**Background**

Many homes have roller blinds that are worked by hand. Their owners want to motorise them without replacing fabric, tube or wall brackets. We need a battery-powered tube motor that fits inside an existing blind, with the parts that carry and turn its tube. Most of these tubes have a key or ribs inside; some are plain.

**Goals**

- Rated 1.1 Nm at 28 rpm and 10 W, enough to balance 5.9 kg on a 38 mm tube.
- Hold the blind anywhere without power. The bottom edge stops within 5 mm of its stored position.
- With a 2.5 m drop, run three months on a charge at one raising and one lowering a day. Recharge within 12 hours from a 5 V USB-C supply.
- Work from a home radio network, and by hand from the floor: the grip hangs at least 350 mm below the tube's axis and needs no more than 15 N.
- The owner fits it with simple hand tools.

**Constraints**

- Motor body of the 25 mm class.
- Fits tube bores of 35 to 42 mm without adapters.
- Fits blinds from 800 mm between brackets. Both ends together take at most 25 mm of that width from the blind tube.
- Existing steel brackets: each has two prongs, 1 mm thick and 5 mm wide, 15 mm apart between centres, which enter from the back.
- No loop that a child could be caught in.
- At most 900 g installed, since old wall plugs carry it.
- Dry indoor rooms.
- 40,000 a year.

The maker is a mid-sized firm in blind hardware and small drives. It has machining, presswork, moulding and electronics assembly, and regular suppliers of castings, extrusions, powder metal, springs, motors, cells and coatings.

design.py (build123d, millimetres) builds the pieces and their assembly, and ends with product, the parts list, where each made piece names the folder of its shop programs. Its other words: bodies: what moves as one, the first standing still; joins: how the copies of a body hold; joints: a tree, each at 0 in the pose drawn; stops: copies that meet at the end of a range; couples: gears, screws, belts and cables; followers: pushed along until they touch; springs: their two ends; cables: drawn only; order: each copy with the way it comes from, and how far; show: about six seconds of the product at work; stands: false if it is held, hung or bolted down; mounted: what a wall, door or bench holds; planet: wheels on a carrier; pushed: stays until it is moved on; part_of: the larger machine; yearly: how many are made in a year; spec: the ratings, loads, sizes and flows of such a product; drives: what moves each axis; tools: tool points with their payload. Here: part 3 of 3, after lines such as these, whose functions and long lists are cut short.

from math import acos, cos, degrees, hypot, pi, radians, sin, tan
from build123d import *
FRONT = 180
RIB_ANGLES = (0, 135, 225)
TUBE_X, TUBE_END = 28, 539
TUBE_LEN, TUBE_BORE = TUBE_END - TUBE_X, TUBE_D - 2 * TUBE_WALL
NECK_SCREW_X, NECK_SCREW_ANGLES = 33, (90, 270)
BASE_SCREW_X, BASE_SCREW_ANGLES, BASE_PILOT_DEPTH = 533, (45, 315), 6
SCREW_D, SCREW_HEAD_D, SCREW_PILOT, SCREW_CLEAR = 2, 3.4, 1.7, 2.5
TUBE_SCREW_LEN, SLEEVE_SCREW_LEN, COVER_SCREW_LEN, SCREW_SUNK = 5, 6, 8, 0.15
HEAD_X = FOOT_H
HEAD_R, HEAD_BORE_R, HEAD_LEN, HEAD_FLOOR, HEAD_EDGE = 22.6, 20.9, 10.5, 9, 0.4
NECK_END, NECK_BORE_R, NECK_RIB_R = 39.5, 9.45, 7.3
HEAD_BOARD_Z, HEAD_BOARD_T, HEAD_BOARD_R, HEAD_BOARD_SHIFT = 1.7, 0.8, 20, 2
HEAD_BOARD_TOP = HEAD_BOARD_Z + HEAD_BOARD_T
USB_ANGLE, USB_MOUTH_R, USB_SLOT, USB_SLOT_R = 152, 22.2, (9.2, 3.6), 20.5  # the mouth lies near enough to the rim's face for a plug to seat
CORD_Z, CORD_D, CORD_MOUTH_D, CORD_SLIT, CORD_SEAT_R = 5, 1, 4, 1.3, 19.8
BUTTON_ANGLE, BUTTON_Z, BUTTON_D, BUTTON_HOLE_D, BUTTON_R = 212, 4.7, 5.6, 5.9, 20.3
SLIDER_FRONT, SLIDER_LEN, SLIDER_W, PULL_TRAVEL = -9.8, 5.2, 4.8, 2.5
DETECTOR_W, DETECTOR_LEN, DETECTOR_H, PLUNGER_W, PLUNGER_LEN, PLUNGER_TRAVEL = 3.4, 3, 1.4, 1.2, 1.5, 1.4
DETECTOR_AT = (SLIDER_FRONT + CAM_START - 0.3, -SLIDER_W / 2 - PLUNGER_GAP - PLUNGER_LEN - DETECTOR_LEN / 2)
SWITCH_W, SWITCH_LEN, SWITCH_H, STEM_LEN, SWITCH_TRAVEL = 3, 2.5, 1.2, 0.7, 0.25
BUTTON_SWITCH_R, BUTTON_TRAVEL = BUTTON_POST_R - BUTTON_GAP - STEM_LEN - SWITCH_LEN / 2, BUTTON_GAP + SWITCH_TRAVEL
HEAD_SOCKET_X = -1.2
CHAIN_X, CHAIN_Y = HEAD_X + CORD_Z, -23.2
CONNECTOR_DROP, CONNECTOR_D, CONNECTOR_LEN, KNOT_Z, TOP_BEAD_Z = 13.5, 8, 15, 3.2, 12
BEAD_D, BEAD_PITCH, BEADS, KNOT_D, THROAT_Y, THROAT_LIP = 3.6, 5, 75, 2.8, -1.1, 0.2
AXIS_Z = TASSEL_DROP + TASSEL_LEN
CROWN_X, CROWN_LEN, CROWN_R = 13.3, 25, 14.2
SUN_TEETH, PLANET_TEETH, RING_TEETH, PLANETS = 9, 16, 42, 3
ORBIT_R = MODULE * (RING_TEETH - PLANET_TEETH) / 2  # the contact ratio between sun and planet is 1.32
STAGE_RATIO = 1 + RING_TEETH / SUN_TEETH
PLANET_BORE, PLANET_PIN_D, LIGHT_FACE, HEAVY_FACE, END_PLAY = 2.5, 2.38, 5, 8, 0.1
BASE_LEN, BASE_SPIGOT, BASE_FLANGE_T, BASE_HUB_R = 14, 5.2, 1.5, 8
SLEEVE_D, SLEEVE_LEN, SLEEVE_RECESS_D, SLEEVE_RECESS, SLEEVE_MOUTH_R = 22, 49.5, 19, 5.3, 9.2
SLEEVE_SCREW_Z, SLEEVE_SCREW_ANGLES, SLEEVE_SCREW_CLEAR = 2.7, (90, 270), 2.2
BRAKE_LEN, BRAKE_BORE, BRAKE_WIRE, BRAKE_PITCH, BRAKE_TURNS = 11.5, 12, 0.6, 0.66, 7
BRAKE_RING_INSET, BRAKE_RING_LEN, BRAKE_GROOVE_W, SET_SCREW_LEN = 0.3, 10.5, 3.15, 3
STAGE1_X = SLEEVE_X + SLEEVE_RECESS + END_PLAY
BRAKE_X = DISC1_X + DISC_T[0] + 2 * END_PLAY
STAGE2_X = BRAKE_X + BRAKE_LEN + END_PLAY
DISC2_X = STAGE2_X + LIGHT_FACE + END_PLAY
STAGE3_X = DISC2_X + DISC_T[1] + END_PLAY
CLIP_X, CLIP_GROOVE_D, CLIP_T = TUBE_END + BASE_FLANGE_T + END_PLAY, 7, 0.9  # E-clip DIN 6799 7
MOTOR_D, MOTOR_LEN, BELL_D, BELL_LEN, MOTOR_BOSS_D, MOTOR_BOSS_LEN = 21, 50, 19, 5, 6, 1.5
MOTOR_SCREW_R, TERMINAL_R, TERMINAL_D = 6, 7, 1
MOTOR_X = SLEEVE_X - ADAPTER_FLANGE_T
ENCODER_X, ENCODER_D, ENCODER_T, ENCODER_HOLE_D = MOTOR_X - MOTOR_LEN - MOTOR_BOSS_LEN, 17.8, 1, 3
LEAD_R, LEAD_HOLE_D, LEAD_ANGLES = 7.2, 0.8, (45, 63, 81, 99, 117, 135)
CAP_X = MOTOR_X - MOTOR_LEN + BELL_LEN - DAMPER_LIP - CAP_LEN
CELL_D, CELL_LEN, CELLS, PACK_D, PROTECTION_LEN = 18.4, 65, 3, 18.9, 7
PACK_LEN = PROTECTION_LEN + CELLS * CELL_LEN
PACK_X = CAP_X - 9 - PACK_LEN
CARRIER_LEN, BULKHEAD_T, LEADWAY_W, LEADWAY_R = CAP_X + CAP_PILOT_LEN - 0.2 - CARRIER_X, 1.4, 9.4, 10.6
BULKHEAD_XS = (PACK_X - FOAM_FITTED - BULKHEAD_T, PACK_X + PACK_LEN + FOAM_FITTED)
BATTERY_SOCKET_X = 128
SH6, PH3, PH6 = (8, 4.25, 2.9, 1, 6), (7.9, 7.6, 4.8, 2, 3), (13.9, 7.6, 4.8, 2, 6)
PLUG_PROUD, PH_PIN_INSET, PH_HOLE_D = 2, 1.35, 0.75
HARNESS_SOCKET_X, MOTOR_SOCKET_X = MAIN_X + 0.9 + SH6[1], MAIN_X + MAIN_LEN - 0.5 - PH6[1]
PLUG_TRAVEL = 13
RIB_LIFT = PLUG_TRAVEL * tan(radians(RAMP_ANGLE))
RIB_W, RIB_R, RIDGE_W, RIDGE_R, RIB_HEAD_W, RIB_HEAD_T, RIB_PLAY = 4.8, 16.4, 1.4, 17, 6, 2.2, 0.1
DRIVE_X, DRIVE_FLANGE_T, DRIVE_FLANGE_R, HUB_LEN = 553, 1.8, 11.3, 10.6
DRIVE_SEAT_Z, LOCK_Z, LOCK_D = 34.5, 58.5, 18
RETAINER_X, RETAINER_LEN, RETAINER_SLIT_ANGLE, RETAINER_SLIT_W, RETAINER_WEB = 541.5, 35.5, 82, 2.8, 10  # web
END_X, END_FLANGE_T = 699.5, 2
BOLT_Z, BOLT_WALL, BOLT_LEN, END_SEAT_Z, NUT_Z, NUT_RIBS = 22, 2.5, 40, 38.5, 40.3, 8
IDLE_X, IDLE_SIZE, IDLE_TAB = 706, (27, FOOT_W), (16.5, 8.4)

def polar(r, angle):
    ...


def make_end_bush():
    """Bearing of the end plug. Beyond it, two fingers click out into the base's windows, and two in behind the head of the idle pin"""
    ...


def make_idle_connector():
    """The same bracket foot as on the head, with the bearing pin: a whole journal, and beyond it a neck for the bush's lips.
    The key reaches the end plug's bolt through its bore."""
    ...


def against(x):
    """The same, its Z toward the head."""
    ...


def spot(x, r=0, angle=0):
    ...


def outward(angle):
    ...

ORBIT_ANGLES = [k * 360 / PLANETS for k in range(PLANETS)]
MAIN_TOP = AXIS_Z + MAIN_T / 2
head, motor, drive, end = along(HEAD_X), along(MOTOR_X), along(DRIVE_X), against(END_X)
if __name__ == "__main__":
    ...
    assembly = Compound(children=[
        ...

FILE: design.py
        end * Pos(0, 0, -END_FLANGE_T) * make_end_bush(),  # End bush-1
        against(IDLE_X) * make_idle_connector(),  # Idle connector-1
    ])

WHITE, GREY, RED = "#ececea plastic", "#a9a9a7 plastic", "#e8362a plastic"
POM, NYLON, MIM = "acetal (POM)", "PA6-GF30", "alloy steel 42CrMo4"
PACK = "lithium-ion battery pack 3S1P 18650, 10.8 V 2600 mAh, with protection board and 100k thermistor"
MOTOR = "brushed DC motor 21 x 50, 12 V 10 W, 16 mNm/A, 10 mNm at 5100 rpm on 10.8 V, double shaft"
SWITCH = "side-push tactile switch B3U-3000P, 12 V 50 mA"
DETECTOR = f"side-push detector switch {DETECTOR_W} x {DETECTOR_LEN} x {DETECTOR_H}, normally open, 0.35 N, closes at 0.4 of {PLUNGER_TRAVEL} mm, 5 V 10 mA"
X, UP, BACK, DOWN = [1, 0, 0], [0, 0, 1], [-1, 0, 0], [0, 0, -1]


def made(name, material, finish, **more):
    return {name: {"folder": name.lower().replace(" ", "_"), "material": material, "finish": finish, **more}}


def bought(name, what, material, finish, grams, **more):
    return {name: {"bought": what, "material": material, "finish": finish, "grams": grams, **more}}


def thread(male, d, pitch, start, end):
    return {"male": male, "d": d, "pitch": pitch, "from": start, "to": end}


def plastics_screw(name, length, grams):
    return bought(name, f"countersunk thread-forming screw {SCREW_D} x {length} for plastics, cross recess", "steel", "zinc steel", grams,
                  threads=[thread(True, SCREW_D, -0.7, [0, 0, -0.7], [0, 0, -length])])


def copies(name, count, first=1):
    return [f"{name}-{k}" for k in range(first, first + count)]


def put(names, way, travel):
    return {"put": [names] if isinstance(names, str) else names, "from": way, "travel": travel}


def group(name, *steps):
    return {"group": name, "steps": list(steps)}


def hinge(name, on, at, **more):
    return {"name": name, "type": "hinge", "on": on, "moves": name, "at": at, "axis": X, **more}


def slide(name, on, at, axis, travel, **more):
    return {"name": name, "type": "slide", "on": on, "moves": name, "at": at, "axis": axis, "range": travel, **more}


def lead(d, colour, *points):
    """A wire in the housing through those points, each passed along the axis."""
    return {"d": d, "finish": f"{colour} plastic", "through": [["housing", point, X] for point in points]}


# Stage: carrier, sun's body, sun's copy, planets, x of the planets
STAGES = [
    ("first carrier", "rotor", "Pinion-1", copies("Acetal planet", PLANETS), STAGE1_X + LIGHT_FACE / 2),
    ("second carrier", "first carrier", "Brake dog-1", copies("Acetal planet", PLANETS, PLANETS + 1), STAGE2_X + LIGHT_FACE / 2),
    ("output", "second carrier", "Second carrier-1", copies("Steel planet", PLANETS), STAGE3_X + HEAVY_FACE / 2),
]
GEARS = [(copy.lower().replace("-", " "), copy, carrier, spot(x, ORBIT_R, angle))
         for carrier, _, _, planets, x in STAGES for copy, angle in zip(planets, ORBIT_ANGLES)]
RIBS = [(f"{plug.lower()} rib {k + 1}", f"{plug} rib-{k + 1}", plug, spot(x, RIB_R - 3, side * angle), outward(side * angle))
        for plug, x, side in (("Drive", DRIVE_X + 2 * PLUG_TRAVEL, 1), ("End", END_X - 2 * PLUG_TRAVEL, -1)) for k, angle in enumerate(RIB_ANGLES)]
BOLT_PITCH = 0.7
BOLT_TURN = 360 * PLUG_TRAVEL / BOLT_PITCH
RETAINER_OFF = -RETAINER_LEN - 3
CORD_BEND = 3 * CORD_D + 0.2
PLUG_Z = MAIN_TOP + PH6[2] / 2


def harness_wire(k, colour):
    """Folded twice in the neck: drawn out, its plug stands 50 mm outside the rim, and is mated with the head board lying beside the head."""
    step, fold, near, far = (k - (SH6[4] - 1) / 2) * SH6[3], 6.5, HEAD_X + HEAD_LEN + 9, HEAD_X + NECK_END - 3
    start, z, plug_z = HEAD_X + HEAD_BOARD_TOP + SH6[1] + PLUG_PROUD, AXIS_Z + step, MAIN_TOP + SH6[2] / 2
    way = [([start, HEAD_SOCKET_X, z], X), ([HEAD_X + HEAD_LEN, HEAD_SOCKET_X, z], X), ([near + 1, fold, z], X), ([far, fold, z], X),
           ([far + fold / 2, fold / 2, z], outward(FRONT)), ([far, 0, z], BACK), ([near, 0, z], BACK), ([near - fold / 2, -fold / 2, z], outward(FRONT)),
           ([near, -fold, z], X), ([far - 1, -fold, z], X), ([HARNESS_SOCKET_X - SH6[1] - PLUG_PROUD, step, plug_z], X)]
    return {"d": 0.7, "finish": f"{colour} plastic", "through": [["housing", point, heading] for point, heading in way]}


def battery_wire(k, colour):
    y = (k - 1) * PH3[3]
    return lead(1.2, colour, [BATTERY_SOCKET_X + PH3[1] + PLUG_PROUD, y, PLUG_Z], [MOTOR_SOCKET_X - 4, y, AXIS_Z + 7.4],
                [MOTOR_SOCKET_X + 14, y, AXIS_Z + 7.4], [BULKHEAD_XS[0] - 2, y, AXIS_Z + 1], [PACK_X, y, AXIS_Z + 1])


def motor_wire(k, colour):
    step = k - (PH6[4] - 1) / 2
    under, r = 270 + 8 * step, LEADWAY_R - 0.55
    return lead(1 if k < 2 else 0.9, colour, [MOTOR_SOCKET_X + PH6[1] + PLUG_PROUD, step * PH6[3], PLUG_Z], spot(BULKHEAD_XS[0] - 4, r, under),
                spot(CAP_X + 2, r, under), spot(CAP_X + 11, LEAD_R, -LEAD_ANGLES[-1 - k]), spot(ENCODER_X - ENCODER_T, LEAD_R, -LEAD_ANGLES[-1 - k]))


product = {
    "name": "Roller blind tube motor, 25 mm, 1.1 Nm",
    "yearly": 40000,
    "pieces": {
        **made("Housing tube", "mild steel S235", "#eeeeec paint"),
        **made("Head body", "PC-ABS V0", WHITE),
        **made("Head cover", NYLON, "#bdbdba plastic"),
        **made("Head board", "FR4", "green"),
        **made("Button", "ABS", "#3a3a3a plastic"),
        **made("Light guide", "PC", "clear"),
        **made("Pull slider", POM, WHITE),
        **made("Pull spring", "spring steel", "steel"),
        **made("Chain connector", "PC", "clear"),
        **made("Tassel", "PP", "#e4e4df plastic"),
        **made("Bead stop", POM, WHITE),
        **made("Tassel plug", "PP", GREY),
        **made("Crown", POM, GREY),
        **made("Carrier half", "ABS V0", "black plastic"),
        **made("Main board", "FR4", "green"),
        **made("Battery pad", "foam", "black rubber"),
        **made("Encoder cap", "ABS V0", "black plastic"),
        **made("Encoder board", "FR4", "green"),
        **made("Damper", "rubber EPDM", "black rubber"),
        **made("Motor adapter", NYLON, "black plastic"),
        **made("Pinion", "PA6", "#e9dfc0 plastic"),
        **made("Ring sleeve", "free-cutting steel 11SMnPb30", "steel"),
        **made("Thrust washer", "stainless spring steel 301", "stainless steel"),
        **made("Acetal planet", POM, WHITE),
        **made("Steel planet", MIM, "steel"),
        **made("First carrier", MIM, "steel"),
        **made("Brake ring", "sintered steel", "steel"),
        **made("Brake spring", "spring steel", "steel", flexible=True),
        **made("Brake dog", MIM, "steel"),
        **made("Second carrier", MIM, "steel"),
        **made("Third carrier", MIM, "steel"),
        **made("Output shaft", "steel C45", "steel", set=True),
        **made("Gearbox base", NYLON, "#c4c4c2 plastic"),
        **made("Shaft bush", "sintered bronze", "bronze"),
        **made("Drive base", NYLON, GREY),
        **made("Drive cover", POM, "#b6b6b4 plastic"),
        **made("Drive rib", NYLON, "#b6b6b4 plastic"),
        **made("Drive spring", "spring steel", "steel"),
        **made("Locking ring", POM, GREY),
        **made("Retainer", "ABS", RED),
        **made("End base", POM, GREY),
        **made("End cover", POM, "#b6b6b4 plastic"),
        **made("End rib", NYLON, "#b6b6b4 plastic"),
        **made("End spring", "spring steel", "steel"),
        **made("End bush", POM, GREY),
        **made("Idle connector", "PA6", GREY),
        **plastics_screw("Housing screw", TUBE_SCREW_LEN, 0.13),
        **plastics_screw("Sleeve screw", SLEEVE_SCREW_LEN, 0.15),
        **plastics_screw("Cover screw", COVER_SCREW_LEN, 0.2),
        "Motor screw": {"bought": "ISO7045 M2x5"},  # set with threadlocker
        "Brake screw": {"bought": f"ISO4026 M3x{SET_SCREW_LEN}", "finish": "blackened steel"},  # set lightly, with threadlocker
        "Hub screw": {"bought": "ISO7380 M3x12", "finish": "blackened steel"},  # set with threadlocker
        "End bolt": {"bought": f"ISO4762 M4x{BOLT_LEN}", "finish": "zinc steel"},
        "End nut": {"bought": "ISO10511 M4"},
        "Shaft clip": {"bought": f"DIN6799 {CLIP_GROOVE_D}", "finish": "blackened steel"},
        **bought("USB socket", "USB Type-C receptacle GCT USB4125, 6 pins, 5 V 3 A", "stainless steel", "blackened steel", 0.6),
        **bought("Switch case", SWITCH, "PA6", "black plastic", 0.02),
        **bought("Switch stem", SWITCH, "PA6", WHITE, 0.01),
        **bought("Detector case", DETECTOR, "PA6", "black plastic", 0.03),
        **bought("Detector plunger", DETECTOR, "PA6", WHITE, 0.01),
        **bought("Harness header", "JST SH header, 6 ways, 1 A", "PA6", "#e9dfc0 plastic", 0.1),
        **bought("Harness plug", "JST SH plug SHR-06V, 6 ways, 1 A", "PA6", WHITE, 0.06),
        **bought("Battery header", "JST PH header S3B-PH-K, 3 ways, 2 A", "PA6", "#e9dfc0 plastic", 0.2),
        **bought("Battery plug", "JST PH plug PHR-3, 3 ways, 2 A", "PA6", WHITE, 0.15),
        **bought("Motor header", "JST PH header S6B-PH-K, 6 ways, 2 A", "PA6", "#e9dfc0 plastic", 0.4),
        **bought("Motor plug", "JST PH plug PHR-6, 6 ways, 2 A", "PA6", WHITE, 0.3),
        **bought("Bead chain", f"plastic bead chain on polyester cord, {BEAD_D} mm beads at {BEAD_PITCH} mm", POM, "#cfcfcf plastic", 2.7),
        **bought("Cell", PACK, "steel", "#4f9d69 plastic", 46),
        **bought("Pack sleeve", PACK, "PVC", "#2f6fc0 plastic", 5),
        **bought("Protection board", PACK, "FR4", "green", 3),
        **bought("Motor case", MOTOR, "steel", "zinc steel", 48,
                 threads=[thread(False, 2, 0.4, [x, 0, 0], [x, 0, -4]) for x in (MOTOR_SCREW_R, -MOTOR_SCREW_R)]),
        **bought("Motor rotor", MOTOR, "steel", "copper", 24),
        **bought("Encoder magnet", "bonded ferrite encoder magnet 9 x 2 x 2, 6 poles", "ferrite", "#303030 plastic", 0.5),
    },
    "bodies": {
        "housing": ["Housing tube-1"],
        "output": ["Output shaft-1", "Third carrier-1", "Shaft clip-1", "Drive base-1", "Hub screw-1", "Locking ring-1", "Drive spring-1"],
        "second carrier": ["Second carrier-1"],
        # Fork, spring and dog take up some 80 degrees of play at each reversal, and are taken to turn as one
        "first carrier": ["First carrier-1", "Brake spring-1", "Brake dog-1"],
        "rotor": ["Motor rotor-1", "Pinion-1", "Encoder magnet-1"],
        **{name: [copy] for name, copy, _, _ in GEARS},
        "crown": ["Crown-1"],
        "retainer": ["Retainer-1"],
        "drive cover": ["Drive cover-1"],
        "end plug": ["End base-1", "End bush-1", "End spring-1"],
        "end bolt": ["End bolt-1"],
        "end cover": ["End cover-1", "End nut-1"],
        **{name: [copy] for name, copy, _, _, _ in RIBS},
        "pull slider": ["Pull slider-1"],
        "pull switch": ["Detector plunger-1"],
        "button": ["Button-1"],
        "button switch": ["Switch stem-1"],
        "chain": ["Chain connector-1", "Bead chain-1", "Tassel-1", "Bead stop-1", "Tassel plug-1"],
    },
    "joins": [
        ["Light guide-1", "Head body-1", "snap"],
        *[[part, "Head board-1", "solder"] for part in ("USB socket-1", "Switch case-1", "Detector case-1", "Harness header-1")],
        *[[part, "Main board-1", "solder"] for part in ("Harness header-2", "Battery header-1", "Motor header-1")],
        *[[f"{name} plug-{k}", f"{name} header-{k}", "press"] for name, k in (("Harness", 1), ("Harness", 2), ("Battery", 1), ("Motor", 1))],
        ["Carrier half-2", "Carrier half-1", "press"],  # until the housing tube holds them shut
        *[[part, "Pack sleeve-1", "press"] for part in ("Protection board-1", *copies("Cell", CELLS))],  # strip-welded, the sleeve shrunk on
        ["Crown-1", "Head body-1", "snap"],  # and turns on it
        ["Idle connector-1", "End bush-1", "snap"],  # and the bush turns on it
        ["Encoder board-1", "Motor case-1", "solder"],
        ["Encoder cap-1", "Motor case-1", "press"],  # the carrier, which ends just short of the head's neck, keeps it from coming off
        *[[damper, "Motor case-1", "press"] for damper in copies("Damper", 2)],
        ["Encoder magnet-1", "Motor rotor-1", "press"],
        ["Pinion-1", "Motor rotor-1", "press"],  # on a flat; the first carrier keeps it on
        ["Shaft bush-1", "Gearbox base-1", "press"],  # the shaft's clip keeps it in
        ["Output shaft-1", "Third carrier-1", "stake"],
        ["Locking ring-1", "Drive base-1", "snap"],
        ["End nut-1", "End cover-1", "press"],  # in a hexagon; the bolt draws it onto its seat
        ["End bush-1", "End base-1", "snap"],
        ["Bead chain-1", "Chain connector-1", "snap"],
        ["Bead stop-1", "Bead chain-1", "press"],
        ["Bead stop-1", "Tassel-1", "press"],  # lightly, since the tassel hangs on it
        ["Tassel plug-1", "Tassel-1", "snap"],
    ],

    "joints": [
        hinge("output", "housing", spot(TUBE_END - BASE_LEN / 2)),
        hinge("second carrier", "housing", spot(DISC2_X + 1)),
        hinge("first carrier", "housing", spot(BRAKE_X + BRAKE_LEN / 2)),
        hinge("rotor", "housing", spot(MOTOR_X - MOTOR_LEN / 2)),
        *[hinge(name, carrier, at) for name, _, carrier, at in GEARS],
        hinge("crown", "housing", spot(CROWN_X + CROWN_LEN / 2)),
        hinge("end plug", "housing", spot(END_X - 2)),
        slide("retainer", "output", spot(RETAINER_X), X, [CROWN_X + CROWN_LEN - RETAINER_X, 0], holds_by=["Retainer-1", "Drive rib-1"]),
        slide("drive cover", "output", spot(DRIVE_X + 2 * PLUG_TRAVEL), X, [-PLUG_TRAVEL, 0], after={"retainer": RETAINER_OFF}),
        hinge("end bolt", "end plug", spot(END_X - BOLT_Z - 1), axis=BACK, range=[0, BOLT_TURN]),
        slide("end cover", "end plug", spot(END_X - 2 * PLUG_TRAVEL), X, [0, PLUG_TRAVEL]),
        *[slide(name, f"{plug.lower()} cover", at, way, [0, RIB_LIFT]) for name, _, plug, at, way in RIBS],
        {"name": "chain", "type": "cord", "on": "housing", "moves": "chain", "at": [CHAIN_X, CHAIN_Y, AXIS_Z - CORD_BEND], "axis": DOWN, "range": [0, PULL_TRAVEL]},
        slide("pull slider", "housing", spot(CHAIN_X, -SLIDER_FRONT - SLIDER_LEN / 2, FRONT), outward(FRONT), [0, PULL_TRAVEL]),
        slide("pull switch", "housing", [HEAD_X + HEAD_BOARD_TOP + DETECTOR_H / 2, DETECTOR_AT[0], AXIS_Z + DETECTOR_AT[1]], DOWN, [0, PLUNGER_TRAVEL]),
        slide("button", "housing", spot(HEAD_X + BUTTON_Z, BUTTON_R, BUTTON_ANGLE), outward(BUTTON_ANGLE + 180), [0, BUTTON_TRAVEL]),
        slide("button switch", "housing", spot(HEAD_X + HEAD_BOARD_TOP + SWITCH_H / 2, BUTTON_SWITCH_R, BUTTON_ANGLE), outward(BUTTON_ANGLE + 180), [0, SWITCH_TRAVEL]),
    ],
    "stops": [
        {"joint": "drive cover", "at": -PLUG_TRAVEL, "between": ["Drive cover-1", "Drive base-1"]},
        {"joint": "drive cover", "at": 0, "between": ["Drive cover-1", "Locking ring-1"]},
        {"joint": "end cover", "at": PLUG_TRAVEL, "between": ["End cover-1", "End base-1"]},
        {"joint": "retainer", "at": 0, "between": ["Retainer-1", "Drive base-1"]},
        *[{"joint": "pull slider", "at": at, "between": ["Pull slider-1", "Head body-1"]} for at in (0, PULL_TRAVEL)],
        {"joint": "button", "at": BUTTON_TRAVEL, "between": ["Button-1", "Switch stem-1"]},
    ],
    "couples": [
        *[{"follows": name, "drive": carrier, "ratio": -RING_TEETH / PLANET_TEETH, "between": [copy, "Ring sleeve-1"], "planet": True} for name, copy, carrier, _ in GEARS],
        *[{"follows": sun, "drive": carrier, "ratio": STAGE_RATIO, "between": [sun_copy, planets[0]], "planet": True} for carrier, sun, sun_copy, planets, _ in STAGES],
        {"follows": "end cover", "drive": "end bolt", "ratio": BOLT_PITCH / 360, "between": ["End nut-1", "End bolt-1"]},
        {"follows": "pull slider", "drive": "chain", "ratio": 1, "cable": True},
    ],
    "followers": [
        *[{"joint": name, "between": [copy, f"{plug} base-1"], "pushed": True} for name, copy, plug, _, _ in RIBS],  # out by the ramp, in by its dovetail
        {"joint": "pull switch", "between": ["Detector plunger-1", "Pull slider-1"], "toward": -1},
        {"joint": "button switch", "between": ["Switch stem-1", "Button-1"], "toward": -1},
    ],
    "springs": [
        {"copy": "Drive spring-1", "from": ["drive cover", spot(DRIVE_X + PLUG_TRAVEL + DRIVE_SEAT_Z)], "to": ["output", spot(DRIVE_X + LOCK_Z)]},
        {"copy": "End spring-1", "from": ["end plug", spot(END_X - BOLT_Z - BOLT_WALL)], "to": ["end cover", spot(END_X - PLUG_TRAVEL - END_SEAT_Z)]},
        {"copy": "Pull spring-1", "from": ["pull slider", spot(CHAIN_X, -SLIDER_FRONT, FRONT)], "to": ["housing", spot(CHAIN_X, CORD_SEAT_R, FRONT)]},
    ],
    # 10 mNm x 182 x 0.6 = 1.1 Nm at 5100 / 182 = 28 rpm; the bridge's limit of 1.1 A gives the peak
    "drives": [{"joint": "output", "by": ["Motor case-1", "Motor rotor-1"], "rated": 1.1, "peak": 1.7, "speed": 168, "brake": True}],
    # The payload is what the rated torque balances on a bare 38 mm blind tube
    "tools": [{"on": "Drive base-1", "at": spot(DRIVE_X + 2 * PLUG_TRAVEL, 19, FRONT), "payload_kg": 5.9}],
    # Rails
    #   VBUS   5 V 1 A      USB socket -> head board -> harness 1 (2 and 6 return) -> boost charger U4, 12.6 V 0.28 A
    #   VBAT   10.8 V 2 A   pack with its protection -> battery lead (plus, thermistor, minus) -> fuse F1 -> bridge U2, regulator U3
    #   +3V3   3.3 V 30 mA  U3 -> controller U1, and by harness 3 -> radio module and status light
    # Motor: bridge U2 (3.6 A, limited to 1.1 A by its shunt) -> motor lead 1 and 2 -> encoder board -> terminals
    # Encoder: two Hall latches, fed by U1 while it runs -> motor lead 3 to 6
    # Brake: wrap spring, no current. Button and pull switch, both closing: inputs of the radio module, which starts and stops U1 by harness 4 and 5
    "cables": [
        {"d": CORD_D, "finish": WHITE, "through": [
            ["pull slider", spot(CHAIN_X, -SLIDER_FRONT - 2, FRONT), outward(FRONT)], ["housing", spot(CHAIN_X, -CHAIN_Y - CORD_BEND, FRONT), outward(FRONT)],
            ["housing", [CHAIN_X, CHAIN_Y, AXIS_Z - CORD_BEND], DOWN], ["chain", [CHAIN_X, CHAIN_Y, AXIS_Z - CONNECTOR_DROP - KNOT_Z], DOWN]]},
        *[harness_wire(k, colour) for k, colour in enumerate(("red", "black", "orange", "yellow", "green", "black"))],
        *[battery_wire(k, colour) for k, colour in enumerate(("black", "white", "red"))],
        *[motor_wire(k, colour) for k, colour in enumerate(("red", "black", "orange", "brown", "yellow", "green"))],
    ],
    "order": [
        put("Housing tube-1", UP, 30),
        group("train",  # the carrier clamps gear motor, battery and main board together, and they go in as one
              put("Carrier half-1", DOWN, 15),
              group("gear motor",
                    put("Gearbox base-1", X, 30), put("Shaft bush-1", X, 20),
                    group("shaft", put("Third carrier-1", BACK, 10), put("Output shaft-1", X, 10)),
                    put("@shaft", BACK, 60), put("Shaft clip-1", outward(FRONT), 16),
                    # The stages are stacked in the open, shaft down, and the sleeve is lowered over them
                    put(STAGES[2][3], BACK, 12), put("Second carrier-1", BACK, 12), put(STAGES[1][3], BACK, 8), put("Brake dog-1", BACK, 8),
                    group("brake", put("Brake ring-1", X, 10), put("Brake spring-1", BACK, 12)),
                    put("@brake", BACK, 15), put("First carrier-1", BACK, 15), put(STAGES[0][3], BACK, 8), put("Ring sleeve-1", BACK, SLEEVE_LEN),
                    *[put(f"Sleeve screw-{k + 3}", outward(angle), 8) for k, angle in enumerate(SLEEVE_SCREW_ANGLES)],
                    put("Brake screw-1", outward(FRONT), 6), put("Thrust washer-1", BACK, 10),
                    group("motor",
                          put(["Motor case-1", "Motor rotor-1"], X, 10), put("Damper-1", BACK, 20), put("Damper-2", X, 15),
                          put("Encoder board-1", BACK, 10), put("Encoder magnet-1", BACK, 8), put("Encoder cap-1", BACK, 15),
                          put("Motor adapter-1", X, 10), put(copies("Motor screw", 2), X, 12), put("Pinion-1", X, 10)),
                    put("@motor", BACK, 20),
                    *[put(f"Sleeve screw-{k + 1}", outward(angle), 8) for k, angle in enumerate(SLEEVE_SCREW_ANGLES)]),
              put("@gear motor", UP, 25),
              group("main board",
                    put("Main board-1", UP, 10), put(["Harness header-2", "Battery header-1", "Motor header-1"], UP, 10),
                    put("Harness plug-2", BACK, 6), put(["Battery plug-1", "Motor plug-1"], X, 6)),
              put("@main board", UP, 10),
              group("battery",  # the pack comes built and sleeved, and only gets its pads
                    put("Pack sleeve-1", UP, 10), *[put(cell, X, PACK_LEN) for cell in copies("Cell", CELLS)], put("Protection board-1", BACK, 10),
                    put("Battery pad-1", BACK, 10), put("Battery pad-2", X, 10)),
              put("@battery", UP, 25), put("Carrier half-2", UP, 15)),
        put("@train", X, TUBE_LEN),
        *[put(f"Housing screw-{k + 3}", outward(angle), 8) for k, angle in enumerate(BASE_SCREW_ANGLES)],
        put("Head body-1", BACK, 20),  # threaded over the harness, which stands 75 mm out of the tube
        *[put(f"Housing screw-{k + 1}", outward(angle), 8) for k, angle in enumerate(NECK_SCREW_ANGLES)],
        {"put": ["Light guide-1"], "path": [[0, 2.7, 0], [-12, 0, 0]]},
        {"put": ["Button-1"], "path": [[0, *polar(-2.8, BUTTON_ANGLE)], [-12, 0, 0]]},
        put("Pull slider-1", BACK, 12), put("Pull spring-1", BACK, 12),  # with the knotted cord through both
        group("head board", put("Head board-1", X, 5),
              put(["USB socket-1", "Harness header-1"], X, 6), put(["Switch case-1", "Switch stem-1"], X, 5),
              put(["Detector case-1", "Detector plunger-1"], X, 5), put("Harness plug-1", X, 6)),
        {"put": ["@head board"], "path": [[0, *polar(-HEAD_BOARD_SHIFT, USB_ANGLE)], [-12, 0, 0]]},
        put("Head cover-1", BACK, 8), put(copies("Cover screw", 2), BACK, 12),
        put("Crown-1", X, 570),
        group("drive plug",
              put("Drive base-1", X, 10),
              group("drive cover", put("Drive cover-1", X, 10), *[put(copy, way, 10) for _, copy, _, _, way in RIBS[:3]]),
              # As each cover goes on, its ribs sink onto the barrel's flats and thread onto the dovetails
              put("@drive cover", X, 55), put("Drive spring-1", X, 35), put("Locking ring-1", X, 25), put("Retainer-1", BACK, 40)),
        put("@drive plug", X, 35), put("Hub screw-1", outward(FRONT), 22),
        group("end plug",
              put("End base-1", X, 10), put("End spring-1", BACK, 15),
              group("end cover", put("End cover-1", X, 10), put("End nut-1", BACK, 8), *[put(copy, way, 10) for _, copy, _, _, way in RIBS[3:]]),
              put("@end cover", BACK, 45), put("End bolt-1", X, 68), put("End bush-1", X, 20), put("Idle connector-1", X, 22)),
        put("@end plug", X, 30),
        group("chain",
              put("Bead chain-1", UP, 10), put("Bead stop-1", BACK, 10), put("Tassel-1", UP, 420), put("Tassel plug-1", DOWN, 6),
              put("Chain connector-1", [0, 1, 0], 8)),
        put("@chain", outward(FRONT), 20),
    ],
    "show": [
        {"move": {"retainer": RETAINER_OFF}, "seconds": 0.7},
        {"move": {"drive cover": -PLUG_TRAVEL, "end bolt": BOLT_TURN}, "seconds": 1},
        {"move": {"chain": PULL_TRAVEL}, "seconds": 0.3},
        {"move": {"chain": 0}, "light": True, "seconds": 0.3},
        {"move": {"output": 360, "crown": 360, "end plug": 360}, "seconds": 2.15, "steady": True},
        {"move": {"chain": PULL_TRAVEL}, "seconds": 0.3},
        {"move": {"chain": 0}, "seconds": 0.3},
        {"move": {"output": 0, "crown": 0, "end plug": 0}, "seconds": 2.15, "steady": True},
    ],
    "stands": False,
    "mounted": ["Head cover-1", "Idle connector-1"],  # each on a wall bracket
    "part_of": "roller blind",
    "spec": {
        "size": [IDLE_X, None, None],
        "grams": 720,
        "volts": 10.8,
        "watts": 10,
        "loads": [{"joint": "output", "newton_metres": 1.1}],
    },
}
